**Product**
A fanless electric heater for control cabinets. It clips on the hat rail and keeps the air inside above its dew point.

**Who needs it, and why**
Panel builders and maintenance fitters. Condensation corrodes contacts and trips electronics in outdoor and unheated cabinets. An outside thermostat or hygrostat does the switching.

**Heat and supply**
- At least 45 W in still air at 10 °C
- The same heater on any supply from 110 to 240 V, 50/60 Hz
- Must not overheat by itself if its air is blocked
- Two-wire supply without earth, behind an existing 4 A fuse
- Cabinet air from −25 to 55 °C

**Size and mass**
- At most 75 mm wide, 175 mm high and 65 mm deep
- At most 450 g

**Mounting**
- EN 60715 rails 35 × 7.5 and 35 × 15, with lips 1 and 1.5 mm thick
- Goes on by hand with at most 50 N; comes off with a screwdriver from the front, neighbours left in place
- Must also fix to a plain mounting plate

**Wiring**
- Wires come up from a duct below
- EN 60998-2-2, 0.5 to 2.5 mm², two wires a pole so that the supply can loop on
- Solid wire connects without a tool, and holds a 40 N pull at 1.5 mm²
- Wires can be freed undamaged, with at most 30 N

**Safety**
- IP20: a 12 mm test finger reaches nothing live
- At least 8 mm over surfaces between live parts and touchable metal

**Volume and cost**
- 40,000 a year
- A mid-priced product: cost matters, but not ahead of safety

**Making**
We are a mid-sized electrical equipment maker with our own assembly and test. Our suppliers cover machining, sheet metal, castings, plastics, rubber, extrusions, springs, stampings, winding, plating and catalogue electrical parts.

The designer's answer:

**What the brief really asks**

Three demands shape the heater. One unit must give 45 W on any supply from 110 to 240 V. It must survive blocked air without help. With no earth wire, everything between the live parts and the metal must count as reinforced insulation.

The mechanical loads are small: about 3.4 N of weight, a 50 N push onto the rail and 40 N on a wire. Heat and insulation settle most sizes.

**A heat source that regulates itself**

A plain resistor is cheap, but its power follows voltage squared. One sized for 45 W at 110 V would give 45 × (240/110)² = 214 W at 240 V. It would also need a cut-out for blocked air.

I use PTC ceramic. Near 180 °C its resistance climbs steeply, so it settles at whatever power the fins can shed. Three bought plates, 24 × 15 × 2.1 mm, lie end to end between two brass electrodes and run in parallel. I estimate 3.3 K/W from ceramic to air, so (180 − 10)/3.3 = 52 W.

**Cool wires below, hot fins above**

The terminal could sit above or below the fins. Above, the supply wires would pass 111 mm of metal at about 105 °C, too hot for ordinary PVC wire, and the terminal would stand in the rising hot air. So it goes below, in a box 44 mm high. An open shaft 7 to 9 mm wide on each side of the terminal bay feeds air to the fins.

The fins are one aluminium 6063 extrusion, 64 mm wide and 111 mm long. Ten fins face forward and six stand on each side; two diagonal arms carry heat to the corners. The outline is about 0.84 m, so the surface is 0.84 × 0.111 = 0.093 m². Its section of about 880 mm² weighs 880 × 111 × 0.0027 = 264 g. The same section in steel would weigh about 770 g and break the mass limit.

A die casting would need tools opening forward and to both sides, or draft along the fins: 1° over 111 mm thickens each by 3.9 mm at one end. Extrusion gives them in one pass. The die also forms the core's cavity and a rear channel in which the screws form their thread.

**Insulation that still passes heat**

Four turns of 0.05 mm polyimide film surround plates and electrodes. A 3003 aluminium tube is pressed flat on the film. Film and silicone seals stand 3 mm out of the tube, which leaves 12 mm of silicone above the electrodes. At the lower end, the film runs on round a silicone-glass sleeve that holds both leads.

Glue between core and profile would fill that joint, but it wouldn't press the plates on their electrodes. A waved steel spring presses the core on the cavity's front wall instead, with one crest behind each plate. Taking each wave as a built-in beam, 3 × 192EI/L³ × 0.8 mm squeeze gives about 230 N for 0.3 × 16 mm strip on a 24 mm span. The stress is about 950 MPa, against 1,350 MPa for hard 301 strip; its loss of force in the heat is to be tested.

**Keeping the hot metal off the rail**

A carrier in glass-filled polyamide separates the profile from the rail. Two feet on the profile slide under four claws, and two 4.2 mm screws with large washers lock it. The holes are 0.7 mm wider than the screws, and the lower one is 1 mm oblong. That leaves ample room for the aluminium, which grows about 55 × 23×10⁻⁶ × 150 = 0.19 mm between the screws from −25 to 125 °C.

Fixed hooks reach 2.3 to 2.5 mm down behind the rail's upper lip, depending on the rail. A sliding latch catches the lower lip by 1.1 to 1.3 mm. I could mould the latch's spring into the carrier, but plastic held bent in warm air relaxes. A stainless coil of about 2.9 N/mm gives 4.4 × 2.9 = 13 N on the rail and 7 × 2.9 = 20 N at full travel.

A screwdriver reaches the latch through the foot of either air shaft, with the cover on. Four blind bosses take screws through a plain plate.

**Two wires a pole without tools**

Flying leads would be cheaper, but the fitter would then need another terminal to loop the supply on. A push-in terminal answers the brief directly. I make it specially, 20 × 23 × 15.8 mm, with levers and with seats that grip the thin heater leads. A bought block remains worth pricing.

In each pole, a brass bar 0.8 mm thick is folded round a slit steel spring. Each wire gets its own finger, and the contact force closes inside the metal, not through plastic. A lever opens both fingers by 1.85 mm.

The leads are 0.5 mm² in PTFE, which bears the core's heat. Their spare length lies in two loops over the terminal.

**Making 40,000 a year**

- *Carrier, latch, cover and terminal halves* are injection moulded in V0 plastics. The carrier's hooks and claws each face a window, so its mould needs no slides. The cover and the terminal base need two slides each.
- *Bars, electrodes and strip springs* are stamped. Bend radii are at least one thickness in brass and four in spring steel.
- *Profile and tube* are extruded and sawn.
- *Plates, screws, washers and sleeving* are bought.

**Order of assembly**

1. Weld the leads to the electrodes, stack the plates, wind the film, push the stack into the tube and press it shut.
2. Fit the sleeve, pour the seals, and push core and spring into the profile.
3. Weld the leads to the bars, add the clamp springs, and close the terminal by ultrasonic welding.
4. Fit coil and latch to the carrier. Hold the terminal out in front, slide the profile down and drive the screws.
5. Snap in the terminal, tuck in the loops, snap on the cover, and test resistance, insulation and power.

**Check against the brief**

| Target | Verdict |
| --- | --- |
| 45 W at 10 °C | To be tested; 52 W estimated |
| 110 to 240 V | To be tested at both ends; 50 and 60 Hz heat alike |
| Safe with blocked air | Not shown: the ceramic limits itself near 180 °C, but the fins may approach that and the polycarbonate cover softens near 145 °C; it needs a hotter-rated plastic, then the test |
| No earth, 4 A fuse | No earth needed if the insulation passes its voltage test; cold inrush, estimated at 2.5 A, to be tested |
| −25 to 55 °C | To be tested; fins reach about 125 °C at the top end |
| 75 × 175 × 65 mm | Met: 64 × 155 × 56 |
| 450 g | Met: 345 g |
| Both rails | Met as drawn: slots of 1.6 mm at the hooks and 1.7 mm at the latch take the 1.5 mm lip; the 0.1 mm to spare at the hooks is to be worked out with tolerances, then tested on moulded parts |
| 50 N onto the rail | Not shown: friction of 0.3 on ramp and guides gives about 33 N pressed at the box's foot and 46 N at the cover's middle, but friction of 0.35 would give about 67 N even at the foot; a flatter ramp must be worked out |
| Removal from the front | Met: the latch must move up to 1.3 mm and can move at least 2.2 mm |
| Plain plate | Met, but the screws come from behind the plate; the buyer is yet to agree |
| 0.5 to 2.5 mm², two a pole, no tool | Four entries provided, facing the duct; clamping to be tested to EN 60998-2-2 over the range |
| 40 N wire pull | To be tested; it rests on the spring's bite |
| 30 N to free a wire | To be tested; about 20 N estimated |
| IP20 | Met with the cover on: the wire entries are 3.8 mm |
| 8 mm over surfaces | Met: 12 mm at the top of the core |
| Mid-priced | Not costed; to be priced at 40,000 a year |

**Weak spots still open**

- The fins run at about 105 °C even in 10 °C air and have no guard, so they need a warning mark, not in the model yet, and the buyer's word on a guard.
- The carrier touches that metal and the cover ends 0.4 mm from it, so both need a long ageing test.
- With a lever fully pressed, the clamp spring is estimated at 1,300 of its 1,350 MPa. The lever's stop must therefore hold its size, yet 1.85 mm leaves a solid 2.5 mm² wire only 0.07 mm to spare. A longer finger must be worked out.
- The cover must come off before a wire can be freed.
- The grip of the terminal's seats on the thin leads is unproven until samples are pulled.

design.py (build123d, millimetres) builds the pieces and their assembly, and ends with product, the parts list, where each made piece names the folder of its shop programs. Its other words: bodies: what moves as one, the first standing still; joins: how the copies of a body hold; joints: a tree, each at 0 in the pose drawn; flexible: thin and springy; stops: copies that meet at the end of a range; springs: their two ends; order: each copy with the way it comes from, and how far; show: about six seconds of the product at work; stands: false if it is held, hung or bolted down; mounted: what a wall, door or bench holds; set: formed after fitting; bends: pressed aside as the other moves; in_place: wound, tied or threaded where it sits; limbs: a latch, tab or flap that bends as part of its piece; yearly: how many are made in a year; spec: the ratings, loads, sizes and flows of such a product; tools: tool points with their payload; harnesses: wires and cables with their ends, holds and runs, cut to length.

FILE: design.py
"""Fanless PTC enclosure heater, 50 W, 110 to 240 V, for a 35 mm hat rail. Class II: no earth, and a 4 A fuse in the supply."""
from math import cos, radians, sin, tan

from build123d import *


# Heights count from the foot of the box, depths from the rail seat toward the front.
WIDTH, HEIGHT, FRONT, BACK = 64, 155, 52, -4
DRAFT, PLAY, SLIDE_PLAY = 0.6, 0.2, 0.4

# Carrier
CARRIER_W, CARRIER_H, SIDE_DRAFT, WALL, RIB, EDGE_R = 45, 125, 2, 1.8, 1.2, 0.6
PLATE, RIB_BACK = 10, 1
SEAT_RIB_X, MID_RIB, CHEEK_X = 9, 72, (7.4, 9.5)
BOX_H, BOX_D, ROOF_TOP, SHAFT_FOOT, SHAFT_LEAN = 44, 45, 41, 3, 4
BAY_W, BAY_OUT, SILL, HEAD_WALL = 20.4, 12, 25, 28
FLOOR, POST_CORE = 19.2, 2
PRY_W, PRY_H, PRY_D = 24.2, 7, 5
LEDGE_X, LEDGE_HEIGHTS = (9, 11), (6.9, 39.5)  # the cover rests on these, and the lower pair takes a pull on the wires
POST_AT, POST_D, POST_TIP, POST_TOP = (-4, 40.6), 4.6, 1.8, 42
FENCE_X, FENCE_T, FENCE_D, GUIDE_X, GUIDE_D, GUIDE_RAMP = 19, 1.6, 15, 6.6, 11.5, 8
CLAW_X, CLAW_H, CLAW_HEIGHTS = 16, 6, (49, 103)
CUP_D, CUP_FLOOR, UPPER_SCREW = 10, 7, 114
SCREW_PITCH, SCREW_D, SCREW_L, SCREW_HEAD, SCREW_HOLE, SCREW_SLIDE = 55, 4.2, 19, 8, 4.9, 1
WASHER_D, WASHER_BORE, WASHER_T = 12, 4.3, 1  # ISO 7093, wide enough to bear on the cup's wall
SCREW_HEIGHTS, SCREW_SEAT = (UPPER_SCREW - SCREW_PITCH, UPPER_SCREW), CUP_FLOOR - WALL
BOSS_X, BOSS_HEIGHTS, BOSS_D, BOSS_HOLE = 12, (92, 117), 6.2, 2.4  # bosses for screws through a mounting plate

# Foot for the EN 60715 hat rails 35 x 7.5 and 35 x 15, whose lips are 1 and 1.5 thick
RAIL_W, RAIL_LIP, DEEP_LIP, RAIL_LOW, RAIL_SEAT = 35, 1, 1.5, 48, 35.5
RAIL_TOP = RAIL_LOW + RAIL_SEAT
PAD_H, PAD_D = 16, 0.8
HEEL_D, WEDGE = 2.5, 0.2
HOOK_X, HOOK_REACH, HOOK_T, HOOK_SLOT, HOOK_MOUTH = (10, 17.8), 2.5, 3, 1.6, 2
LATCH_W, LATCH_HEAD, LATCH_REACH, LATCH_GRIP, LATCH_TRAVEL = 11, 32, 2.2, 0.4, 3  # a rail holds the latch LATCH_GRIP off its stop
WING, WING_LEAD, LIP, LIP_SPANS, LATCH_ENTRY = 1.8, 1, 1.8, ((17.5, 22.5), (32, 37)), 4.4
SPINE_X, SPINE_FOOT, SPINE_D, NOSE_FOOT, NOSE_GAP = (3.5, LATCH_W / 2), 14, 3.7, 45, 0.1
NOSE_LAND = NOSE_GAP + HOOK_SLOT  # behind the deep rail's lip even while the nose is pressed on the rail seat
YOKE_W, YOKE_BAR, LOOP_X, LOOP_SPAN = 39, 2, (12.8, 17.5), (7.5, 10.5)
TONGUE_W, TONGUE_T, TONGUE_L, BARB_H, BARB_L = 5, 1.4, 12, 1, 2.3
COIL_WIRE, COIL_D, COIL_FREE, COIL_FITTED, COIL_TURNS, COIL_SEAT, LUG_H = 0.6, 3.8, 18, 14, 12, 14.5, 2.5

# Cover
COVER_W, COVER_FOOT, COVER_TOP, COVER_RIM, COVER_D, COVER_WALL = 20.4, 2, 43.6, 35.5, 12, 1.3
COVER_MID = (COVER_FOOT + COVER_TOP) / 2
SKIRT_L, SKIRT_D, NOTCH_W, NOTCH_D = 10, 1.3, 8, 6
BUMP_PITCH, BUMP_W, BUMP_R, BUMP_CATCH, BUMP_ON_ANGLE, BUMP_OFF_ANGLE = 23, 4, 3.5, 0.3, 12, 35

# Profile
PROFILE_L = HEIGHT - BOX_H
FIN_TIP, FIN_TAPER, FIN_PITCH, ARM_ROOT, DIE_R = 1.2, 1.1, 6.2, 2.8, 0.5
FAN_ROOTS, OUTER_FIN, CORNER = (1.5, 4.6), 26.5, 30.3
SIDE_FINS = (17.5, 24.7, 31.4, 37.6, 42.8, 47.6)
HUB_W, HUB_FRONT, HUB_WAIST, HUB_BACK = 35.6, 38.2, SIDE_FINS[2], 25.8
LEG_X, CHANNEL_X, FOOT_X, TOE_X, TOE_T = (8.2, 10.8), (1.6, 3.6), (14, 15.6), 17.8, 1.6  # the screws form their thread in the channel
SLOT_W, SLOT_D, CAVITY_W, CAVITY_FRONT, CAVITY_BACK = 26.4, 2.6, 18.7, 35, 28.6

# Heating core
PTC_W, PTC_L, PTC_T, PTC_COUNT, PTC_CELSIUS = 15, 24, 2.1, 3, 180  # ground, and matched in thickness within 0.01
ELECTRODE_W, ELECTRODE_T, TAB_X, TAB_W, TAB_L = 14, 0.3, 2.5, 2.4, 4.5
WRAP_T, WRAP_OUT, SEAL_L = 0.2, 3, 9  # film and seals run WRAP_OUT past the tube's ends
TAIL_OUT, TAIL_T = 2.5, 0.5
TUBE_W, TUBE_WALL, TUBE_PRESS, FLANGE_W, FLANGE_T = 18.2, 1.2, 0.4, 25.8, 1.4
LEAF_W, LEAF_T, LEAF_R, LEAF_PRESS, LEAF_TOE, LEAF_TAIL = 16, 0.3, 1.2, 0.15, 1.9, 6
LEAF_SQUEEZE = 0.8  # the free wave is so much higher than its gap, and presses with about 230 N
STACK_L, STACK_W, STACK_T = PTC_COUNT * PTC_L, PTC_W + 0.1, PTC_T + 2 * ELECTRODE_T
CORE_L, TUBE_T = STACK_L + 2 * SEAL_L, STACK_T + 2 * (WRAP_T + TUBE_WALL)
CORE_FOOT, CORE_DEPTH = BOX_H + (PROFILE_L - CORE_L) / 2, CAVITY_FRONT - TUBE_T / 2
LEAF_RISE = CAVITY_FRONT - CAVITY_BACK - TUBE_T - LEAF_T + 2 * LEAF_PRESS
LEAF_SEAT, LEAF_END, LEAF_CREST = -SEAL_L - LEAF_T, STACK_L + SEAL_L + WRAP_OUT / 2, LEAF_T / 2 + LEAF_RISE + TUBE_T + 0.25
LEAF_PATH = [(LEAF_SEAT, LEAF_TOE), (LEAF_SEAT, LEAF_T / 2),
             *[(i * PTC_L / 2, LEAF_T / 2 + i % 2 * LEAF_RISE) for i in range(2 * PTC_COUNT + 1)],
             (LEAF_END, LEAF_T / 2), (LEAF_END + LEAF_TAIL, LEAF_CREST), (LEAF_END + LEAF_TAIL + 2, LEAF_CREST - 1)]

# Leads: nickel-plated strands in PTFE, etched so that the seal bonds. They bear the core's heat and twice the fuse's current; LEAD_AMPS is at 110 V
LEAD_WIRE, LEAD_D, LEAD_AMPS = "0.5 mm2 PTFE 600 V black", 1.32, 0.45
STRAND_D, LEAD_LAP, LEAD_SPLAY = 0.9, 4, 20
SLEEVE_L, SLEEVE_W, SLEEVE_T, SLEEVE_WALL = 26, 4.2, 2.5, 0.45
SLEEVE_BED, SLEEVE_R, SLEEVE_TURN, BEND_STEP = 1.5, 7, 90, 15
SLEEVE_DROP, PAIR_X = SLEEVE_L - SLEEVE_R * radians(SLEEVE_TURN), (SLEEVE_W - SLEEVE_T) / 2
LEAD_POTTED, LEAD_FREE, LEAD_HOUSED = 2, 47, 6  # insulated lengths from tab to seal, on to the terminal's seat, and on to the bar; cut 65, stripped 5 at each end
SLACK = [(2, 22, 34), (5.5, 21, 34.5), (8.5, 23, 35), (8.5, 27, 34.5), (6, 29, 32.5)]  # x, depth and height of the spare loop, clear of cover and profile

# Terminal, for wires of 0.5 to 2.5 mm2 stripped 8 to 10
BLOCK_W, BLOCK_L, BLOCK_D, BLOCK_WALL, BLOCK_FOOT, BLOCK_SLOPE, POLE_X = 20, 23, 15.8, 1, 8, 2, 5
NOSE_D, NOSE_R, CHIN, CHIN_L, GROOVE_W, GROOVE_L = 11.2, 1, 5.6, 1.4, 0.8, 1
ENTRY_D, ENTRY_PITCH, ENTRY_DEPTH = 3.8, 4.4, 8.2
POCKET_L, NOSE_L, THROAT_D = 4.1, 5.1, 2.4
LEVER_X, LEVER_TIP, LEVER_NECK, LEVER_ROOT, LEVER_T, LEVER_DISH = (2.3, 8.4), 2.2, 9.3, 14.5, 0.8, 0.6
RING_AT, RING_D, RING_HOLE, PORT_AT, PORT = 9, 4.4, 2.6, 13.2, 2.2
RING_DEPTH, LEVER_SWING, PLUNGER_W, PLUNGER_SPAN = 3, 10.5, 2, (6.2, 7)
LEVER_HINGE, CEILING = (LEVER_NECK + LEVER_ROOT) / 2, BLOCK_D - LEVER_T
CHAMBER_W, CORING_END = 7.2, 20.2
LEAD_SLOT, LEAD_THROAT, LEAD_SEAT = 1.6, 1.1, 1.2
BARRIER_W, BARRIER_H, BARRIER_END = 1, 1.6, 21.6
PEG_AT, PEG_HOLE = 4.5, 3.5
PEG_GRIP, PEG_TIP, PEG_BARB, PEG_SLIT, PEG_FLATS = 5, 2, 0.4, 1.5, 2.2
BAR_W, BAR_T, BAR_R, BAR_GAP, BAR_L, BAR_LIP = 6.8, 0.8, 0.8, 7.2, 13.4, 3.2
BAR_FOOT, BAR_FLARE, BAR_FLARE_L, BAR_NOTCH_W, BAR_NOTCH_L = 2.4, 0.7, 2.7, 2.4, 3.8
BAR_END, BAR_TOP, BAR_UPPER = BAR_FOOT + BAR_L, BLOCK_WALL + BAR_GAP + 2 * BAR_T, BAR_GAP + BAR_T / 2
BAR_PATH = [(0, -BAR_T / 2), (BAR_L - BAR_T / 2, -BAR_T / 2), (BAR_L - BAR_T / 2, BAR_UPPER), (BAR_LIP + BAR_FLARE_L, BAR_UPPER), (BAR_LIP, BAR_UPPER + BAR_FLARE)]
CLAMP_T, CLAMP_R, CLAMP_ANGLE, CLAMP_FREE, CLAMP_SLIT, CLAMP_SLIT_END = 0.3, 1.4, 24, 2, 0.5, 7
BITE_ANGLE, BITE_L = 50, 2
CLAMP_SLOPE, BITE_SLOPE = radians(CLAMP_ANGLE), radians(BITE_ANGLE)
CLAMP_APEX = CLAMP_R + CLAMP_T - (CLAMP_R + CLAMP_T / 2) / tan(CLAMP_SLOPE / 2)
KNEE_RISE = BAR_GAP - CLAMP_T / 2 * (1 + cos(BITE_SLOPE)) - BITE_L * sin(BITE_SLOPE)
KNEE = (CLAMP_APEX + KNEE_RISE / tan(CLAMP_SLOPE), CLAMP_T / 2 + KNEE_RISE)
CLAMP_PATH = [(BAR_L - BAR_T - BAR_R, CLAMP_T / 2), (CLAMP_APEX, CLAMP_T / 2), KNEE, (KNEE[0] + BITE_L * cos(BITE_SLOPE), KNEE[1] + BITE_L * sin(BITE_SLOPE))]

CUT = Mode.SUBTRACT
ON_FLOOR = (Align.CENTER, Align.CENTER, Align.MIN)


def about(size, middle=0):
    return middle - size / 2, middle + size / 2


def patch(x, y):
    """A rectangle between two x and two y."""
    return Pos(sum(x) / 2, sum(y) / 2) * Face.make_rect(x[1] - x[0], y[1] - y[0])


def block(x, y, z, draft=DRAFT):
    """A rib or pocket that narrows by the draft from the first z to the second."""
    inset = abs(z[1] - z[0]) * tan(radians(draft))
    near = Pos(0, 0, z[0]) * patch(x, y)
    far = Pos(0, 0, z[1]) * patch((x[0] + inset, x[1] - inset), (y[0] + inset, y[1] - inset))
    sides = [Face(Wire.make_polygon([a @ 0, a @ 1, b @ 1, b @ 0])) for a, b in zip(near.edges(), far.edges())]
    return Solid(Shell([near, far, *sides]))


def prism(x, *corners):
    """A side view of (y, z) corners, drawn out between two x."""
    return Solid.extrude(Face(Wire.make_polygon([(x[0], *corner) for corner in corners])), (x[1] - x[0], 0, 0))


def strip(path, radius, thickness, width):
    """Strip bent along a centre line of (y, z) corners."""
    with BuildPart() as bent:
        with BuildSketch(Plane.YZ):
            with BuildLine(mode=Mode.PRIVATE) as middle:
                FilletPolyline(path, radius=radius + thickness / 2)
            sides = [middle.wire().offset_2d(thickness / 2, side=side, closed=False) for side in (Side.LEFT, Side.RIGHT)]
            ends = [Edge.make_line(*(side.vertices().sort_by_distance((*end, 0))[0] for side in sides)) for end in (path[0], path[-1])]
            make_face([*sides[0].edges(), *sides[1].edges(), *ends])
        extrude(amount=width / 2, both=True)
    return bent.part


def fin(root, tip, thickness=None):
    """A tapered fin with a round tip."""
    run = Vector(tip) - Vector(root)
    half = thickness / 2 if thickness else FIN_TIP / 2 + run.length * tan(radians(FIN_TAPER))
    with BuildSketch() as blade:
        with BuildLine():
            Polyline((run.length, FIN_TIP / 2), (0, half), (0, -half), (run.length, -FIN_TIP / 2))
            CenterArc((run.length, 0), FIN_TIP / 2, -90, 180)
        make_face()
    return Plane(root, x_dir=run, z_dir=(0, 0, 1)) * blade.face()


def profile_section():
    front, side = FRONT - FIN_TIP / 2, (WIDTH - FIN_TIP) / 2
    diagonal = front - CORNER  # the arms run at 45 degrees
    root = HUB_FRONT - 1.5
    with BuildSketch() as section:
        add(patch((0, HUB_W / 2), (HUB_WAIST, HUB_FRONT)))
        add(patch((0, LEG_X[1]), (HUB_BACK, HUB_WAIST)))
        add([patch(x, (PLATE, HUB_BACK)) for x in (LEG_X, CHANNEL_X)])
        add(patch(FOOT_X, (PLATE, SIDE_FINS[0])))
        add(patch((FOOT_X[0], TOE_X), (PLATE, PLATE + TOE_T)))
        add(fin((root - diagonal, root), (CORNER, front), ARM_ROOT))
        add([fin((x, root), ((i + 0.5) * FIN_PITCH, front)) for i, x in enumerate(FAN_ROOTS)])
        add([fin((x, x + diagonal), (x, front)) for x in (2.5 * FIN_PITCH, 3.5 * FIN_PITCH, OUTER_FIN)])
        add([fin((max(depth - diagonal, LEG_X[1] - 1), depth), (side, depth)) for depth in SIDE_FINS])
        mirror(about=Plane.YZ)
        add(patch(about(CAVITY_W), (CAVITY_BACK, CAVITY_FRONT)), mode=CUT)
        add(patch(about(SLOT_W), (CAVITY_FRONT - SLOT_D, CAVITY_FRONT)), mode=CUT)
        fillet([v for v in section.vertices() if abs(v.X) < side - 1 and v.Y < front - 1], DIE_R)
    return section.face()


def make_profile():
    with BuildPart() as profile:
        extrude(profile_section(), PROFILE_L, dir=(0, 0, 1))
    return profile.part


def claw_windows():
    return [block((CLAW_X - PLAY, FENCE_X + 0.1), (y - PLAY, y + CLAW_H + PLAY), (PLATE - WALL, PLATE + TOE_T + SLIDE_PLAY)) for y in CLAW_HEIGHTS]


def bump_slots():
    return [block((BAY_W / 2 - 0.5, BAY_OUT + 1), about(BUMP_W + 1, y), (FLOOR - WALL, BOX_D - WALL)) for y in about(BUMP_PITCH, COVER_MID)]


def pry_notches():
    return block(about(PRY_W), about(PRY_H, COVER_MID), (BOX_D, BOX_D - PRY_D))


def hook_window():
    return block((HOOK_X[0] - PLAY, HOOK_X[1] + PLAY), (RAIL_TOP - HOOK_REACH - 1, RAIL_TOP + 0.1), (PLATE, -HOOK_MOUTH))


def lip_windows():
    return [block((LATCH_W / 2 - 1, CHEEK_X[0] + SLIDE_PLAY), (low - 0.3, high + 0.3), (FLOOR, BACK + LIP)) for low, high in LIP_SPANS]


def make_carrier():
    """Lies on its back: y is the height, z the depth. The right half is built, then mirrored."""
    half, inside, under = CARRIER_W / 2, CARRIER_W / 2 - WALL, PLATE - WALL
    with BuildPart() as carrier:
        add(block(about(CARRIER_W), (0, CARRIER_H), (0, BOX_D), SIDE_DRAFT))
        fillet(carrier.edges().group_by(Axis.Z)[-1].filter_by(Axis.Y), EDGE_R)
        add(block(about(WIDTH), (BOX_H, HEIGHT), (PLATE, FRONT), -DRAFT), mode=CUT)
        # air shaft, open at both ends and at the back
        lean = (BOX_D - PLATE) * tan(radians(SHAFT_LEAN))
        with BuildSketch(Plane.YZ.rotated((0, -DRAFT, 0)).offset(BAY_OUT + 0.2)):
            Polygon((-1, PLATE), (SHAFT_FOOT, PLATE), (SHAFT_FOOT + lean, BOX_D), (-1, BOX_D), align=None)
        extrude(amount=half, mode=CUT)
        with BuildSketch(Plane.XZ.offset(-WALL - 0.4)):
            roof = BOX_D - WALL
            Polygon((BAY_OUT - 0.5, 0), (inside, 0), (inside - roof * tan(radians(SIDE_DRAFT)), roof), (BAY_OUT, roof), align=None)
        extrude(amount=WALL - BOX_H, mode=CUT)
        add(block((BAY_OUT, inside - 1.5), (ROOF_TOP, BOX_H), (BOX_D, BOX_D - WALL), 0), mode=CUT)
        # hollow back
        add(block(about(2 * inside), (WALL, BOX_H - WALL), (0, PLATE), SIDE_DRAFT), mode=CUT)
        add(block(about(2 * BAY_OUT + 1), (WALL + 0.6, BOX_H - WALL), (0, FLOOR - WALL)), mode=CUT)
        add(block(about(2 * inside), (BOX_H, CARRIER_H - WALL), (0, under), SIDE_DRAFT), mode=CUT)
        add(block(about(2 * inside), (-1, BOX_H + 1), (0, RIB_BACK), SIDE_DRAFT), mode=CUT)
        # terminal bay
        add(block(about(BAY_W), (WALL + 0.9, BOX_H - WALL), (FLOOR, FRONT), -DRAFT), mode=CUT)
        for span, depth in (((-1, COVER_MID), SILL), ((COVER_MID, BOX_H + 1), HEAD_WALL)):
            add(block(about(BAY_W + 2 * (depth - FLOOR) * tan(radians(DRAFT))), span, (depth, FRONT), -DRAFT), mode=CUT)
        add([pry_notches(), *bump_slots()], mode=CUT)
        add([block(LEDGE_X, about(WALL, y), (FLOOR, COVER_RIM + step)) for y, step in zip(LEDGE_HEIGHTS, (0, SKIRT_D))])
        with Locations((POLE_X, BLOCK_FOOT + PEG_AT, FLOOR - PEG_GRIP)):
            Cone(PEG_HOLE / 2 + 1.1, PEG_HOLE / 2 + 1.2, PEG_GRIP, align=ON_FLOOR)
            Cylinder(PEG_HOLE / 2, PEG_GRIP, align=ON_FLOOR, mode=CUT)
        # slideway of the profile
        add(block((FENCE_X, FENCE_X + FENCE_T), (BOX_H + 1.5, CARRIER_H - 0.5), (PLATE, FENCE_D)))
        add(prism((GUIDE_X, GUIDE_X + RIB), (BOX_H - 1, PLATE), (CARRIER_H - 0.5, PLATE), (CARRIER_H - GUIDE_RAMP, GUIDE_D), (BOX_H - 1, GUIDE_D)))
        add(block((TOE_X + SLIDE_PLAY, FENCE_X + 1), (CLAW_HEIGHTS[0] + CLAW_H, CLAW_HEIGHTS[1]), (PLATE, GUIDE_D)))
        add([block((CLAW_X, FENCE_X + 1), (y, y + CLAW_H), (PLATE + TOE_T + SLIDE_PLAY, FENCE_D - 0.8)) for y in CLAW_HEIGHTS])
        add(claw_windows(), mode=CUT)
        # ribs, rail seat, and the heel under the rail that keeps the hooks from lifting off
        add(block(about(RIB + PLAY, SEAT_RIB_X), (BOX_H - 1, RAIL_TOP + HOOK_T / 2), (under, 0)))
        add(block(about(RIB, BOSS_X), (RAIL_TOP + 1, CARRIER_H - 1), (under, RIB_BACK)))
        add([block((-1, inside + 0.5), about(RIB, y), (under, RIB_BACK)) for y in (MID_RIB, RAIL_TOP + HOOK_T / 2)])
        add([block((x, inside + 0.5), (RAIL_LOW - WALL, RAIL_LOW + 0.1), (under, depth)) for x, depth in ((SEAT_RIB_X, 0), (LATCH_HEAD / 2 + SLIDE_PLAY, -HEEL_D))])
        add(block((inside, half), (RAIL_TOP, RAIL_TOP + PAD_H), (0, -PAD_D)))
        # fixed hook: a lead-in, then a wedge that draws the seat onto the rail
        add(block(HOOK_X, (RAIL_TOP - 0.1, RAIL_TOP + HOOK_T), (under, BACK)))
        add(hook_window(), mode=CUT)
        add(prism((HOOK_X[0] + PLAY, HOOK_X[1] - PLAY), (RAIL_TOP + 1, BACK), (RAIL_TOP + 1, -RAIL_LIP), (RAIL_TOP, -RAIL_LIP),
                  (RAIL_TOP - WEDGE, -HOOK_SLOT), (RAIL_TOP - HOOK_REACH, -HOOK_MOUTH), (RAIL_TOP - HOOK_REACH + PLAY, BACK)))
        # latch guides, and the dividing wall with the spring's seat
        add(block(CHEEK_X, (1, BOX_H - 1), (FLOOR - WALL, RIB_BACK)))
        add(block((CHEEK_X[0] + PLAY, CHEEK_X[1] - PLAY), (LIP_SPANS[0][0], NOSE_FOOT - LATCH_TRAVEL), (RIB_BACK, BACK)))
        add([block((LATCH_W / 2 + PLAY, CHEEK_X[1] - 1), span, (RIB_BACK, BACK)) for span in LIP_SPANS])
        add(block((SPINE_X[0] - SLIDE_PLAY, SPINE_X[1] + PLAY), (BOX_H - 3, BOX_H + 1), (0, SPINE_D + SLIDE_PLAY)), mode=CUT)
        for top, depth in ((COIL_SEAT + COIL_FITTED + LATCH_ENTRY, COIL_D / 2 + PLAY), (COIL_SEAT + PLAY, PLAY - COIL_D / 2)):
            add(block(about(WALL + PLAY), (COIL_SEAT - LUG_H, top), (FLOOR - WALL, depth)))
        add(lip_windows(), mode=CUT)
        # screw cups, the lower one oblong
        for depth, reach, across, mode in ((under, SCREW_SEAT, CUP_D + 2 * WALL, Mode.ADD), (PLATE, CUP_FLOOR, CUP_D, CUT), (CUP_FLOOR, SCREW_SEAT, SCREW_HOLE, CUT)):
            with BuildSketch(Plane.XY.offset(depth)):
                with Locations((0, SCREW_HEIGHTS[0])):
                    SlotCenterToCenter(SCREW_SLIDE, across, rotation=90)
                with Locations((0, SCREW_HEIGHTS[1])):
                    Circle(across / 2)
            extrude(amount=reach - depth, mode=mode)
        with Locations([(BOSS_X, y, BACK) for y in BOSS_HEIGHTS]):
            Cone(BOSS_D / 2 - 0.15, BOSS_D / 2, under - BACK, align=ON_FLOOR)
            Cone(BOSS_HOLE / 2 + 0.05, BOSS_HOLE / 2 - 0.05, under - BACK, align=ON_FLOOR, mode=CUT)
        split(bisect_by=Plane.YZ)
        mirror(about=Plane.YZ)
        # post that guides the leads
        with Locations((*POST_AT, FLOOR)):
            Cone(POST_D / 2, POST_TIP / 2, POST_TOP - FLOOR, align=ON_FLOOR)
        with Locations((*POST_AT, FLOOR - WALL)):
            Cone(POST_CORE / 2, POST_CORE / 4, HEAD_WALL - FLOOR, align=ON_FLOOR, mode=CUT)
    return carrier.part


def make_cover():
    length, roof = COVER_TOP - COVER_FOOT, BOX_D - WALL
    crest = BAY_W / 2 + (roof - FLOOR) * tan(radians(DRAFT)) + BUMP_CATCH
    out, on, off = crest - COVER_W / 2 + PLAY, tan(radians(BUMP_ON_ANGLE)), tan(radians(BUMP_OFF_ANGLE))
    # a bump's long slope leads it under the roof, and its short one lets a screwdriver prise it out
    with BuildPart() as bump:
        with BuildSketch(Plane.XZ):
            Polygon((BUMP_R - out, -out / on), (BUMP_R, 0), (BUMP_R - out, out / off), align=None)
        revolve(axis=Axis.Z)
        split(bisect_by=Plane.YZ.offset(BUMP_R - out + PLAY / 4))
    with BuildPart() as cover:
        add(block(about(COVER_W), about(length), (0, COVER_D)))
        fillet(cover.edges().filter_by_position(Axis.Z, 1, COVER_D), EDGE_R)
        add(block(about(COVER_W - 2 * COVER_WALL), about(length - 2 * COVER_WALL), (0, COVER_D - COVER_WALL)), mode=CUT)
        add(block(about(COVER_W + 2), about(NOTCH_W), (0, NOTCH_D), 3), mode=CUT)
        add(block(about(COVER_W + 2), (SKIRT_L - length / 2, length), (0, SKIRT_D), 3), mode=CUT)
        with Locations([(0, y, roof - COVER_RIM - BUMP_CATCH / off) for y in about(BUMP_PITCH)]), PolarLocations(crest - BUMP_R, 2):
            add(bump.part)
    return cover.part


def latch_pockets():
    """The spring's pocket, the relief that lets the nose pass the box's head wall, and the coring of the yoke."""
    face, cored = RIB_BACK - PLAY, (COIL_D / 2 + YOKE_BAR, LOOP_X[0] - YOKE_BAR)
    return [block(about(COIL_D + 2 * PLAY), (COIL_SEAT - LUG_H - LATCH_ENTRY - PLAY, COIL_SEAT + COIL_FITTED), (face, -COIL_D / 2 - 0.1), 0),
            block(about(2 * SPINE_X[0]), (NOSE_FOOT, RAIL_LOW + 1), (face, -NOSE_GAP)),
            *[block(x, LOOP_SPAN, (face, BACK + LIP)) for x in (cored, (-cored[1], -cored[0]))]]


def make_rail_latch():
    face, tip, catch = RIB_BACK - PLAY, RAIL_LOW + LATCH_REACH, BOX_H - WALL
    seat, root = RAIL_TOP - RAIL_W + LATCH_GRIP, catch - TONGUE_L
    with BuildPart() as latch:
        add(block(about(LATCH_W), (LOOP_SPAN[1], RAIL_LOW), (face, BACK)))
        add([block(about(LATCH_W + 2 * WING), (low + WING_LEAD, high + WING_LEAD), (face, BACK + LIP + PLAY / 2)) for low, high in LIP_SPANS])
        # nose: a ramp that the rail's lip rides on, a land that locks behind it, and a wedge that the spring seats on its edge
        add(prism(about(LATCH_HEAD), (NOSE_FOOT, -NOSE_GAP), (NOSE_FOOT + 0.05, BACK), (RAIL_LOW, BACK), (tip, -NOSE_LAND - PLAY),
                  (tip, -NOSE_LAND), (seat + WEDGE, -NOSE_LAND), (seat - WEDGE, -NOSE_GAP)))
        add([block(x, (SPINE_FOOT, RAIL_LOW - 1), (face, SPINE_D)) for x in (SPINE_X, (-SPINE_X[1], -SPINE_X[0]))])
        # tongue, whose barb snaps under the box's head wall and keeps the latch in its guides
        add(block(about(2 * SPINE_X[0]), (root, NOSE_FOOT + 0.5), (BACK, face)), mode=CUT)
        add(prism(about(TONGUE_W), (root, face), (root, face - TONGUE_T - 1), (root + 1, face - TONGUE_T), (catch, face - TONGUE_T),
                  (catch, face + BARB_H), (catch - 0.6, face + BARB_H), (catch - BARB_L, face)))
        # yoke with a loop behind each air shaft: a screwdriver reaches it from the front, with the cover on and clear of the wires
        add(block(about(YOKE_W), (LOOP_SPAN[0] - YOKE_BAR, LOOP_SPAN[1] + YOKE_BAR), (face, BACK)))
        add([block(x, LOOP_SPAN, (BACK, face)) for x in (LOOP_X, (-LOOP_X[1], -LOOP_X[0]))], mode=CUT)
        add(latch_pockets(), mode=CUT)
    return latch.part


def make_latch_spring():
    with BuildPart() as spring:
        Cylinder(COIL_D / 2, COIL_FITTED, align=ON_FLOOR)
        Cylinder(COIL_D / 2 - COIL_WIRE, COIL_FITTED, align=ON_FLOOR, mode=CUT)
    return spring.part


def make_screw():
    with BuildPart() as screw:
        with BuildSketch(Plane.XZ):
            Polygon((0, -SCREW_L), (0.4, -SCREW_L), (SCREW_D / 2, 3.4 - SCREW_L), (SCREW_D / 2, 0),
                    (SCREW_HEAD / 2, 0), (SCREW_HEAD / 2, 2), (2.6, 3.5), (0, 3.5), align=None)
        revolve(axis=Axis.Z)
        with Locations((0, 0, 3.5)):
            Box(4, 1, 3, mode=CUT)
            Box(1, 4, 3, mode=CUT)
    return screw.part


def make_washer():
    with BuildPart() as washer:
        Cylinder(WASHER_D / 2, WASHER_T, align=ON_FLOOR)
        Hole(WASHER_BORE / 2)
    return washer.part


def stack_outline(grown=0):
    """The section of plates and electrodes, with a layer round it."""
    with BuildSketch() as outline:
        RectangleRounded(STACK_W + 2 * grown, STACK_T + 2 * grown, ELECTRODE_T + grown)
    return outline.face()


def tube_section(bore, taller=0):
    """The tube is extruded taller, and pressed flat once the wrapped stack lies in it."""
    with BuildSketch() as section:
        with Locations((0, (TUBE_T - FLANGE_T) / 2)):
            RectangleRounded(FLANGE_W, FLANGE_T, DIE_R)
        with Locations((0, -taller / 2)):
            RectangleRounded(TUBE_W, TUBE_T + taller, TUBE_WALL)
            add(bore, mode=CUT)
    return section.face()


def make_core_tube():
    with BuildPart() as tube:
        extrude(tube_section(stack_outline(WRAP_T)), CORE_L)
    return tube.part


def make_insulating_wrap():
    """The film stands out of the tube at both ends, and below is gathered round the sleeve."""
    mouth = BOX_H - CORE_FOOT
    with BuildPart() as wrap:
        for layer, pleats, mode in ((WRAP_T, TAIL_T, Mode.ADD), (0, 0, CUT)):
            flat = Pos(0, 0, -WRAP_OUT) * stack_outline(layer)
            with BuildSketch(mode=Mode.PRIVATE) as gathered:
                RectangleRounded(SLEEVE_W + 2 * pleats, SLEEVE_T + 2 * pleats, SLEEVE_T / 2 - 0.05 + pleats)
            neck = Pos(0, 0, mouth) * gathered.face()
            extrude(flat, CORE_L + 2 * WRAP_OUT, mode=mode)
            loft([flat, neck], mode=mode)
            extrude(neck, -TAIL_OUT, mode=mode)
    return wrap.part


def make_ptc_plate():
    with BuildPart() as plate:
        Box(PTC_W, PTC_T, PTC_L, align=ON_FLOOR)
    return plate.part


def electrode_outline():
    (left, right), (tab_left, tab_right) = about(ELECTRODE_W), about(TAB_W, TAB_X)
    return [(left, 0), (tab_left, 0), (tab_left, -TAB_L), (tab_right, -TAB_L), (tab_right, 0), (right, 0), (right, STACK_L), (left, STACK_L)]


def make_electrode():
    with BuildPart() as electrode:
        with BuildSketch(Plane.XZ.offset(PTC_T / 2)) as blank:
            Polygon(*electrode_outline(), align=None)
            fillet(blank.vertices(), ELECTRODE_T)
        extrude(amount=ELECTRODE_T)
    return electrode.part


def make_top_seal():
    with BuildPart() as seal:
        extrude(stack_outline(), SEAL_L + WRAP_OUT)
    return seal.part


def lead_in_seal(side):
    """Where a lead leaves its electrode's tab, on which it lies aslant, and where it enters the sleeve."""
    weld = Vector(side * (TAB_X - LEAD_LAP / 2 * sin(radians(LEAD_SPLAY))), side * (STRAND_D - PTC_T) / 2, SEAL_L - TAB_L)
    return weld, Vector(side * PAIR_X, 0, SLEEVE_BED)


def make_lead_seal():
    electrode = make_electrode()
    with BuildPart() as seal:
        extrude(Pos(0, 0, -WRAP_OUT) * stack_outline(), SEAL_L + WRAP_OUT)
        for turn in (Rot(0, 0, 0), Rot(0, 0, 180)):
            add(turn * Pos(0, 0, SEAL_L) * electrode, mode=CUT)
        for side in (-1, 1):
            weld, mouth = lead_in_seal(side)
            with Locations(Plane(weld, z_dir=mouth - weld)):
                Cylinder(LEAD_D / 2, (mouth - weld).length + LEAD_D / 2, align=ON_FLOOR, mode=CUT)
            with Locations(Pos(weld) * Rot(0, side * LEAD_SPLAY, 0)):
                Box(STRAND_D, STRAND_D, LEAD_LAP, align=ON_FLOOR, mode=CUT)
        with BuildSketch(Plane.XY.offset(-WRAP_OUT)):
            SlotOverall(SLEEVE_W, SLEEVE_T)
        extrude(amount=SLEEVE_BED + WRAP_OUT, mode=CUT)
    return seal.part


def make_lead_sleeve():
    """Round sleeving, drawn flat by the two leads in it; they bend its end back toward the floor of the box."""
    with BuildPart() as sleeve:
        with BuildLine(Plane.YZ):
            Line((0, 0), (0, -SLEEVE_DROP))
            CenterArc((SLEEVE_R, -SLEEVE_DROP), SLEEVE_R, 180, SLEEVE_TURN)
        with BuildSketch():
            SlotOverall(SLEEVE_W, SLEEVE_T)
            SlotOverall(SLEEVE_W - 2 * SLEEVE_WALL, SLEEVE_T - 2 * SLEEVE_WALL, mode=CUT)
        sweep()
    return sleeve.part


def barrier():
    """The base's tongue in the wall between the poles: it locates the weld, and makes the way along the seam 6 long."""
    return [block(about(BARRIER_W), (POCKET_L, BARRIER_END), (BLOCK_WALL, BLOCK_WALL + BARRIER_H)),
            block(about(BARRIER_W), (POCKET_L, NOSE_L + BARRIER_H), (BLOCK_WALL, NOSE_D + PLAY / 2))]


def lead_slot():
    """A keyhole through both rear walls: the lead snaps past its throat into a seat that grips the insulation, and so relieves the weld."""
    middle = BAR_TOP + LEAD_D / 2
    flank = [(LEAD_SLOT / 2, BLOCK_WALL), (LEAD_D / 2, middle - LEAD_D), (LEAD_THROAT / 2, middle - PLAY)]
    with BuildPart() as slot:
        with BuildSketch(Plane.XZ.offset(-LEVER_ROOT)):
            Polygon(*flank, *[(-x, z) for x, z in reversed(flank)], align=None)
            with Locations((0, middle)):
                Circle(LEAD_SEAT / 2)
        extrude(amount=LEVER_ROOT - BLOCK_L - 1)
    return Pos(POLE_X, 0) * slot.solid()


def pole_rooms():
    """The chamber of the current bar, the window under the lever, the coring behind them, and the lead's slot."""
    across = about(CHAMBER_W, POLE_X)
    window = block(across, (0, LEVER_ROOT + SLIDE_PLAY), (BLOCK_WALL, CEILING))
    return [block(across, (0, BAR_END + PLAY), (BLOCK_WALL, BAR_TOP + PLAY)),
            window.fillet(SLIDE_PLAY, window.edges().group_by(Axis.Z)[-1].sort_by(Axis.Y)[-1:]),
            block(across, (BAR_END + PLAY + BLOCK_WALL, CORING_END), (BLOCK_WALL, CEILING)),
            lead_slot()]


def make_terminal_housing():
    """y runs along the wires from their entries, z up from the underside of the base. One pole is built, then mirrored."""
    touch = BLOCK_WALL + BAR_T + CLAMP_T / 2 * (1 + 1 / cos(CLAMP_SLOPE)) + (PLUNGER_SPAN[1] - BAR_FOOT - CLAMP_APEX) * tan(CLAMP_SLOPE)
    stop = [(y, NOSE_D + (LEVER_HINGE - y - SLIDE_PLAY) * tan(radians(LEVER_SWING))) for y in (LEVER_TIP + 2 * PLAY, PLUNGER_SPAN[0] - 0.1)]
    with BuildPart() as housing:
        with BuildSketch(Plane.YZ):
            with BuildLine():
                Polyline((LEVER_ROOT, CEILING - LEVER_T), (LEVER_ROOT, BLOCK_D), (BLOCK_L - BLOCK_SLOPE, BLOCK_D), (BLOCK_L, BLOCK_WALL), (NOSE_L, BLOCK_WALL), (NOSE_L, NOSE_D))
                TangentArc((NOSE_L, NOSE_D), (LEVER_ROOT, CEILING - LEVER_T), tangent=(1, 0))
            make_face()
        extrude(amount=BLOCK_W / 2)
        add(block(about(BLOCK_W), (NOSE_L, BLOCK_L + 1), (BLOCK_WALL, BLOCK_D)), mode=Mode.INTERSECT)
        flank = housing.faces().sort_by(Axis.X)[-1]
        fillet(flank.edges().filter_by_position(Axis.Z, NOSE_D - PLAY, CEILING - 1), NOSE_R)
        add([*barrier(), *pole_rooms()], mode=CUT)
        # dished lever on a thin neck, with a test port over the bar
        with BuildSketch(Plane.YZ.offset(LEVER_X[0])):
            with BuildLine():
                Polyline((LEVER_NECK, BLOCK_D), (LEVER_ROOT, BLOCK_D), (LEVER_ROOT, CEILING), (LEVER_NECK, CEILING))
                SagittaArc((LEVER_NECK, CEILING), (LEVER_TIP, CEILING), LEVER_DISH + 0.5)
                Line((LEVER_TIP, CEILING), (LEVER_TIP, BLOCK_D))
                SagittaArc((LEVER_NECK, BLOCK_D), (LEVER_TIP, BLOCK_D), LEVER_DISH)
            make_face()
        extrude(amount=LEVER_X[1] - LEVER_X[0])
        add(block(about(PORT, POLE_X), about(PORT, PORT_AT), (BLOCK_D, CEILING)), mode=CUT)
        # its plunger stands on the clamp spring between the two wires, and runs forward as a rib that stops flat on the nose
        add(prism(about(PLUNGER_W, POLE_X), (LEVER_TIP + PLAY, CEILING), *stop,
                  (PLUNGER_SPAN[0], touch + PLAY / 2), (PLUNGER_SPAN[1], touch), (LEVER_NECK - PLAY, CEILING))
            & block(about(PLUNGER_W, POLE_X), (0, LEVER_ROOT), (CEILING, BLOCK_WALL)))
        with Locations((0, RING_AT, CEILING - 2)):
            Cylinder(RING_D / 2 + 1, 3, align=ON_FLOOR, mode=CUT)
        with Locations((0, RING_AT, NOSE_D)):
            Cone(RING_D / 2, RING_D / 2 - 0.1, CEILING - NOSE_D, align=ON_FLOOR)
        with Locations((0, RING_AT, CEILING)):
            Hole(RING_HOLE / 2, RING_DEPTH)
        split(bisect_by=Plane.YZ)
        mirror(about=Plane.YZ)
    return housing.part


def wire_entries():
    """Each has a pocket that shrouds the insulation, then a funnel for the conductor."""
    with BuildPart() as entry:
        with BuildSketch():
            Polygon((0, 0), (ENTRY_D / 2, 0), (ENTRY_D / 2 - POCKET_L * tan(radians(DRAFT)), POCKET_L), (THROAT_D / 2, NOSE_L - 0.1), (THROAT_D / 2, NOSE_L), (0, NOSE_L), align=None)
        revolve(axis=Axis.Y)
    return [Pos(x, 0, ENTRY_DEPTH) * entry.part for pole in (-POLE_X, POLE_X) for x in about(ENTRY_PITCH, pole)]


def make_terminal_base():
    shank, barb, catch, tip = PEG_HOLE / 2 - 0.1, PEG_HOLE / 2 + PEG_BARB, -PEG_GRIP - PLAY / 2, -PEG_GRIP - PEG_TIP
    with BuildPart() as peg:
        with BuildSketch(Plane.XZ):
            Polygon((0, 0), (0, tip), (shank - 0.2, tip), (barb, catch - 0.4), (barb, catch), (shank, catch), (shank, 0), align=None)
        revolve(axis=Axis.Z)
        Box(2 * PEG_HOLE, PEG_FLATS, -2 * tip, mode=Mode.INTERSECT)
        Box(PEG_SLIT, PEG_HOLE, -2 * tip, mode=CUT)
    entries = wire_entries()
    with BuildPart() as base:
        add(block(about(BLOCK_W), (0, BLOCK_L), (0, BLOCK_WALL), 0))
        # nose, whose wall takes a pull on the wires from the clamp springs
        add(block(about(BLOCK_W), (0, NOSE_L), (BLOCK_WALL, NOSE_D)))
        fillet(base.edges().group_by(Axis.Z)[-1].filter_by(Axis.Y), NOSE_R)
        add([*entries, block(about(GROOVE_W), (-1, GROOVE_L), (NOSE_D, CHIN))], mode=CUT)
        with Locations((-POLE_X, 0), (POLE_X, 0)):
            add(block(about(CHAMBER_W), (-1, CHIN_L), (BLOCK_WALL, CHIN)), mode=CUT)
            add(prism(about(CHAMBER_W), (BAR_FOOT - PLAY / 2, BLOCK_WALL), (BAR_FOOT - PLAY / 2, CHIN), (POCKET_L, CHIN),
                      (NOSE_L, CHIN + (ENTRY_D - THROAT_D) / 2), (NOSE_L, BLOCK_WALL)), mode=CUT)
            add(Pos(0, PEG_AT) * peg.part)
        add(barrier())
    return base.part


def make_current_bar():
    """Its flared lip leads the wire in, and the notch lets the lever's plunger pass."""
    bent = strip(BAR_PATH, BAR_R, BAR_T, BAR_W)
    with BuildPart() as bar:
        add(bent)
        add(block(about(BAR_NOTCH_W), (0, BAR_LIP + BAR_NOTCH_L), (1, BAR_TOP), 0), mode=CUT)
    return bar.part


def make_clamp_spring():
    """The slit gives each wire a finger of its own, which presses 1.5 mm2 with about 4.5 N; its steep tip bites against a pull."""
    bent = strip(CLAMP_PATH, CLAMP_R, CLAMP_T, BAR_W)
    with BuildPart() as clamp:
        add(bent)
        add(block(about(CLAMP_SLIT), (-1, CLAMP_SLIT_END), (-1, BAR_GAP), 0), mode=CUT)
        add(block(about(CLAMP_SLIT), (-1, BAR_L), (1, BAR_GAP + 1), 0), mode=CUT)
    return clamp.part


def make_pressure_spring():
    """A crest presses behind each plate; the toe carries the tube, and the tail wedges across the cavity just over the top seal."""
    return strip(LEAF_PATH, LEAF_R, LEAF_T, LEAF_W)

if __name__ == "__main__":
    upright, facing = Rot(90, 0, 0), Rot(0, 0, 180)
    core = facing * Pos(0, CORE_DEPTH, CORE_FOOT)
    terminal = upright * Pos(0, BLOCK_FOOT, FLOOR)
    poles = [terminal * Pos(x, BAR_FOOT, BLOCK_WALL + BAR_T) for x in (-POLE_X, POLE_X)]
    seats = [Location((0, -SCREW_SEAT, height), (-90, 0, 0)) for height in SCREW_HEIGHTS]
    plate, electrode, bar, clamp = make_ptc_plate(), make_electrode(), make_current_bar(), make_clamp_spring()
    screw, washer = make_screw(), make_washer()
    assembly = Compound(children=[
        upright * make_carrier(),  # Carrier-1
        facing * Pos(0, 0, BOX_H) * make_profile(),  # Profile-1
        upright * Pos(0, COVER_MID, COVER_RIM) * make_cover(),  # Cover-1
        upright * make_rail_latch(),  # Rail latch-1
        Pos(0, 0, COIL_SEAT) * make_latch_spring(),  # Latch spring-1
        *[seat * washer for seat in seats],  # Washer
        *[seat * Pos(0, 0, WASHER_T) * screw for seat in seats],  # Screw
        core * make_core_tube(),  # Core tube-1
        core * make_insulating_wrap(),  # Insulating wrap-1
        *[core * Pos(0, 0, SEAL_L + i * PTC_L) * plate for i in range(PTC_COUNT)],  # PTC plate
        *[core * Location((0, 0, SEAL_L), (0, 0, turn)) * electrode for turn in (0, 180)],  # Electrode
        core * make_lead_seal(),  # Lead seal-1
        core * Pos(0, 0, CORE_L - SEAL_L) * make_top_seal(),  # Top seal-1
        upright * Pos(0, CORE_FOOT + SEAL_L, CAVITY_BACK - LEAF_PRESS) * make_pressure_spring(),  # Pressure spring-1
        Pos(0, -CORE_DEPTH, CORE_FOOT + SLEEVE_BED) * make_lead_sleeve(),  # Lead sleeve-1
        terminal * make_terminal_base(),  # Terminal base-1
        terminal * make_terminal_housing(),  # Terminal housing-1
        *[pole * bar for pole in poles],  # Current bar
        *[pole * clamp for pole in poles],  # Clamp spring
    ])


def heater_leads():
    """Each lead is resistance-welded to its electrode's tab, potted in the seal, led through the sleeve and round a loop, and welded to its current bar."""
    ends, holds, runs, wires = {}, {}, [], []
    for net, n, side in (("L", 1, -1), ("N", 2, 1)):
        tab, seal, seat, bar = [f"{net} {place}" for place in ("tab", "seal", "seat", "bar")]
        weld, mouth = [Vector(-p.X, -CORE_DEPTH - p.Y, CORE_FOOT + p.Z) for p in lead_in_seal(-side)]
        pole = Vector(side * POLE_X, -FLOOR - BAR_TOP, BLOCK_FOOT)
        for end, copy, at, out in ((tab, f"Electrode-{n}", weld, [-side * tan(radians(LEAD_SPLAY)), 0, -1]),
                                   (bar, f"Current bar-{n}", pole + (0, -STRAND_D / 2, BAR_END - BAR_T - BAR_R), [0, 0, 1])):
            ends[end] = {"on": copy, "by": "weld", "at": list(at), "out": out, "after": copy}
        for hold, copy, at in ((seal, "Lead seal-1", mouth), (seat, "Terminal housing-1", pole + (0, -LEAD_D / 2, CORING_END + BLOCK_WALL))):
            holds[hold] = {"by": copy, "at": list(at), "along": [0, 0, -1], "after": copy}
        bend = [list(mouth + (0, SLEEVE_R * (1 - cos(a)), -SLEEVE_DROP - SLEEVE_R * sin(a))) for a in map(radians, range(0, SLEEVE_TURN + 1, BEND_STEP))]
        loop = [[side * x, -depth, height] for x, depth, height in SLACK]
        runs += [[tab, LEAD_POTTED, seal], {"via": [seal, LEAD_FREE, *bend, *loop, seat], "dressed": True}, [seat, LEAD_HOUSED, bar]]
        wires.append([net, f"{bar}.1", f"{tab}.1", LEAD_WIRE, LEAD_AMPS])
    return {"name": "Heater leads", "after": "@terminal", "ends": ends, "holds": holds, "runs": runs, "wires": wires}


def lever(name, side):
    low, high = sorted(side * x for x in (LEVER_X[0] - 0.05, LEVER_X[1] + 0.05))
    return {"name": name, "of": "Terminal housing-1", "box": [[low, LEVER_TIP - 0.05, CHIN], [high, LEVER_HINGE, BLOCK_D + 1]],
            "at": [side * POLE_X, LEVER_T / 2 - BLOCK_D - FLOOR, BLOCK_FOOT + LEVER_HINGE], "axis": [1, 0, 0], "range": [0, LEVER_SWING]}


PLATES = [f"PTC plate-{i + 1}" for i in range(PTC_COUNT)]
product = {
    "name": "PTC enclosure heater, 50 W",
    "yearly": 40000,
    "pieces": {
        "Profile": {"folder": "profile", "material": "aluminium 6063-T6", "finish": "aluminium"},
        "Carrier": {"folder": "carrier", "material": "PA6-GF30 V0", "finish": "#303033 plastic"},
        "Cover": {"folder": "cover", "material": "PC V0", "finish": "#d8322f plastic"},
        "Rail latch": {"folder": "rail_latch", "material": "PA6-GF30 V0", "finish": "#303033 plastic"},
        "Latch spring": {"folder": "latch_spring", "material": "stainless steel 304", "finish": "stainless steel"},
        "Core tube": {"folder": "core_tube", "material": "aluminium 3003-H14", "finish": "aluminium", "set": True},
        # the wrap is four turns of polyimide film, drawn as one wall
        "Insulating wrap": {"folder": "insulating_wrap", "material": "insulation winding", "finish": "#d9821e plastic", "flexible": True},
        "Electrode": {"folder": "electrode", "material": "brass C260", "finish": "nickel"},
        "Lead seal": {"folder": "lead_seal", "material": "silicone", "finish": "white rubber"},
        "Top seal": {"folder": "top_seal", "material": "silicone", "finish": "white rubber"},
        "Pressure spring": {"folder": "pressure_spring", "material": "stainless spring steel 301", "finish": "stainless steel", "flexible": True},
        "Terminal housing": {"folder": "terminal_housing", "material": "PA6 V0", "finish": "black plastic"},
        "Terminal base": {"folder": "terminal_base", "material": "PA6 V0", "finish": "black plastic"},
        "Current bar": {"folder": "current_bar", "material": "brass C260", "finish": "tin"},
        "Clamp spring": {"folder": "clamp_spring", "material": "stainless spring steel 301", "finish": "stainless steel", "flexible": True},
        "PTC plate": {"bought": f"self-limiting PTC heating plate 24 x 15 x 2.1, 110-240 V 17 W, {PTC_CELSIUS} C", "material": "ceramic", "finish": "grey plastic", "grams": 4.3},
        "Lead sleeve": {"bought": f"silicone glass-braid sleeving 2.5 x {SLEEVE_L}, 4 kV", "material": "silicone", "finish": "#c8402a rubber", "grams": 0.1},
        "Screw": {"bought": f"TAPPING {SCREW_D}x{SCREW_L}"},
        "Washer": {"bought": "large washer ISO 7093, 4.3 x 12 x 1", "material": "steel", "finish": "zinc steel", "grams": 0.8},
    },
    "bodies": {"frame": ["Carrier-1"], "latch": ["Rail latch-1"]},
    "joins": [
        ["Core tube-1", "Insulating wrap-1", "crimp"],
        # no glue is added: the seals are self-bonding silicone, cured in place
        ["Lead seal-1", "Insulating wrap-1", "glue"],
        ["Top seal-1", "Insulating wrap-1", "glue"],
        ["Lead seal-1", "Lead sleeve-1", "glue"],
        ["Pressure spring-1", "Profile-1", "clamp"],  # the spring wedges itself and the tube in the cavity, and friction holds both
        ["Terminal base-1", "Terminal housing-1", "weld"],  # ultrasonic; the ridge that melts into the seam is left out
        ["Terminal base-1", "Carrier-1", "snap"],
        ["Cover-1", "Carrier-1", "snap"],
        ["Rail latch-1", "Carrier-1", "snap"],
    ],
    "joints": [{"name": "latch", "type": "slide", "on": "frame", "moves": "latch", "at": [0, 0, RAIL_LOW], "axis": [0, 0, -1], "range": [0, LATCH_TRAVEL]}],
    "stops": [{"joint": "latch", "at": 0, "between": ["Rail latch-1", "Carrier-1"]},
              {"joint": "latch", "at": LATCH_TRAVEL, "between": ["Rail latch-1", "Carrier-1"]},
              {"joint": "line lever", "at": LEVER_SWING, "between": ["line lever", "Terminal base-1"]},
              {"joint": "neutral lever", "at": LEVER_SWING, "between": ["neutral lever", "Terminal base-1"]}],
    "springs": [{"copy": "Latch spring-1", "from": ["frame", [0, 0, COIL_SEAT]], "to": ["latch", [0, 0, COIL_SEAT + COIL_FITTED]]}],
    "limbs": [lever("line lever", -1), lever("neutral lever", 1)],  # each bends along its flat root rather than on one line
    "bends": [["Clamp spring-1", "Terminal housing-1"], ["Clamp spring-2", "Terminal housing-1"]],
    "harnesses": [heater_leads()],  # the supply wires are the installer's, and push into the terminal from below
    "order": [
        {"put": ["Carrier-1"]},
        {"put": ["Latch spring-1"], "from": [0, 1, 0], "travel": 10},
        {"put": ["Rail latch-1"], "path": [[0, 0, LATCH_ENTRY], [0, 15, 0]]},
        {"group": "heater", "steps": [
            {"put": ["Profile-1"]},
            {"group": "core", "steps": [
                {"put": ["Electrode-1"]},
                *[{"put": [name], "from": [0, -1, 0], "travel": 10} for name in (*PLATES, "Electrode-2")],
                {"put": ["Insulating wrap-1"], "in_place": "wound"},
                {"put": ["Core tube-1"], "from": [0, 0, 1], "travel": CORE_L + 5},
                {"put": ["Top seal-1"], "in_place": "poured"},
                {"put": ["Lead sleeve-1"], "from": [0, 0, -1], "travel": 25},
                {"put": ["Lead seal-1"], "in_place": "poured"},  # the film's tail is gathered after this
                {"put": ["Pressure spring-1"], "from": [0, 1, 0], "travel": 12}]},
            {"put": ["@core"], "from": [0, 0, -1], "travel": PROFILE_L + 5}]},
        # each bar is welded to its lead before its spring goes in; the nest carries the leads, so that the housing's seats snap over them
        {"group": "terminal", "steps": [
            {"put": ["Terminal base-1"]},
            *[step for n in (1, 2) for step in (
                {"group": f"pole {n}", "steps": [{"put": [f"Current bar-{n}"]}, {"put": [f"Clamp spring-{n}"], "from": [1, 0, 0], "travel": 10}]},
                {"put": [f"@pole {n}"], "from": [0, 0, 1], "travel": BLOCK_L})],
            {"put": ["Terminal housing-1"], "from": [0, -1, 0], "travel": 15}]},
        # while the heater slides on, sleeve and leads point forward and hold the terminal clear of the box
        {"put": ["@heater"], "from": [0, 0, 1], "travel": CARRIER_H - BOX_H + 5},
        {"put": ["Washer-1", "Washer-2"], "from": [0, 1, 0], "travel": 20},
        {"put": ["Screw-1", "Screw-2"], "from": [0, 1, 0], "travel": 30},
        {"put": ["@terminal"], "from": [0, -1, 0], "travel": BOX_D - FLOOR},  # then the loops are tucked in over it, under the post
        {"put": ["Cover-1"], "from": [0, -1, 0], "travel": 25},
    ],
    # the levers are pressed with the cover off
    "show": [{"move": {"latch": LATCH_TRAVEL}, "seconds": 1.5}, {"move": {"latch": 0}, "seconds": 0.5},
             {"move": {"line lever": LEVER_SWING}, "seconds": 1}, {"move": {"line lever": 0}, "seconds": 1},
             {"move": {"neutral lever": LEVER_SWING}, "seconds": 1}, {"move": {"neutral lever": 0}, "seconds": 1}],
    "stands": False,
    "mounted": ["Carrier-1"],
    "spec": {"size": [WIDTH, FRONT - BACK, HEIGHT], "grams": 345, "volts": 230, "amps": 0.22, "hz": 50, "watts": 50, "watts_lost": 50,
             "ka": 1.5, "bil_kv": 4, "cooling": "AN", "ip": 20, "class": "II", "hot": {name: PTC_CELSIUS for name in PLATES},
             "mates": [["Carrier-1", "DIN foot", [0, 0, RAIL_LOW + RAIL_SEAT / 2], [0, 1, 0]]],
             # with the latch down, the heater tilts forward and lifts off its hooks
             "swap": {"pull": [0, -1, 0], "grip": "Carrier-1", "release": "latch", "live": False, "tools": True}},
}
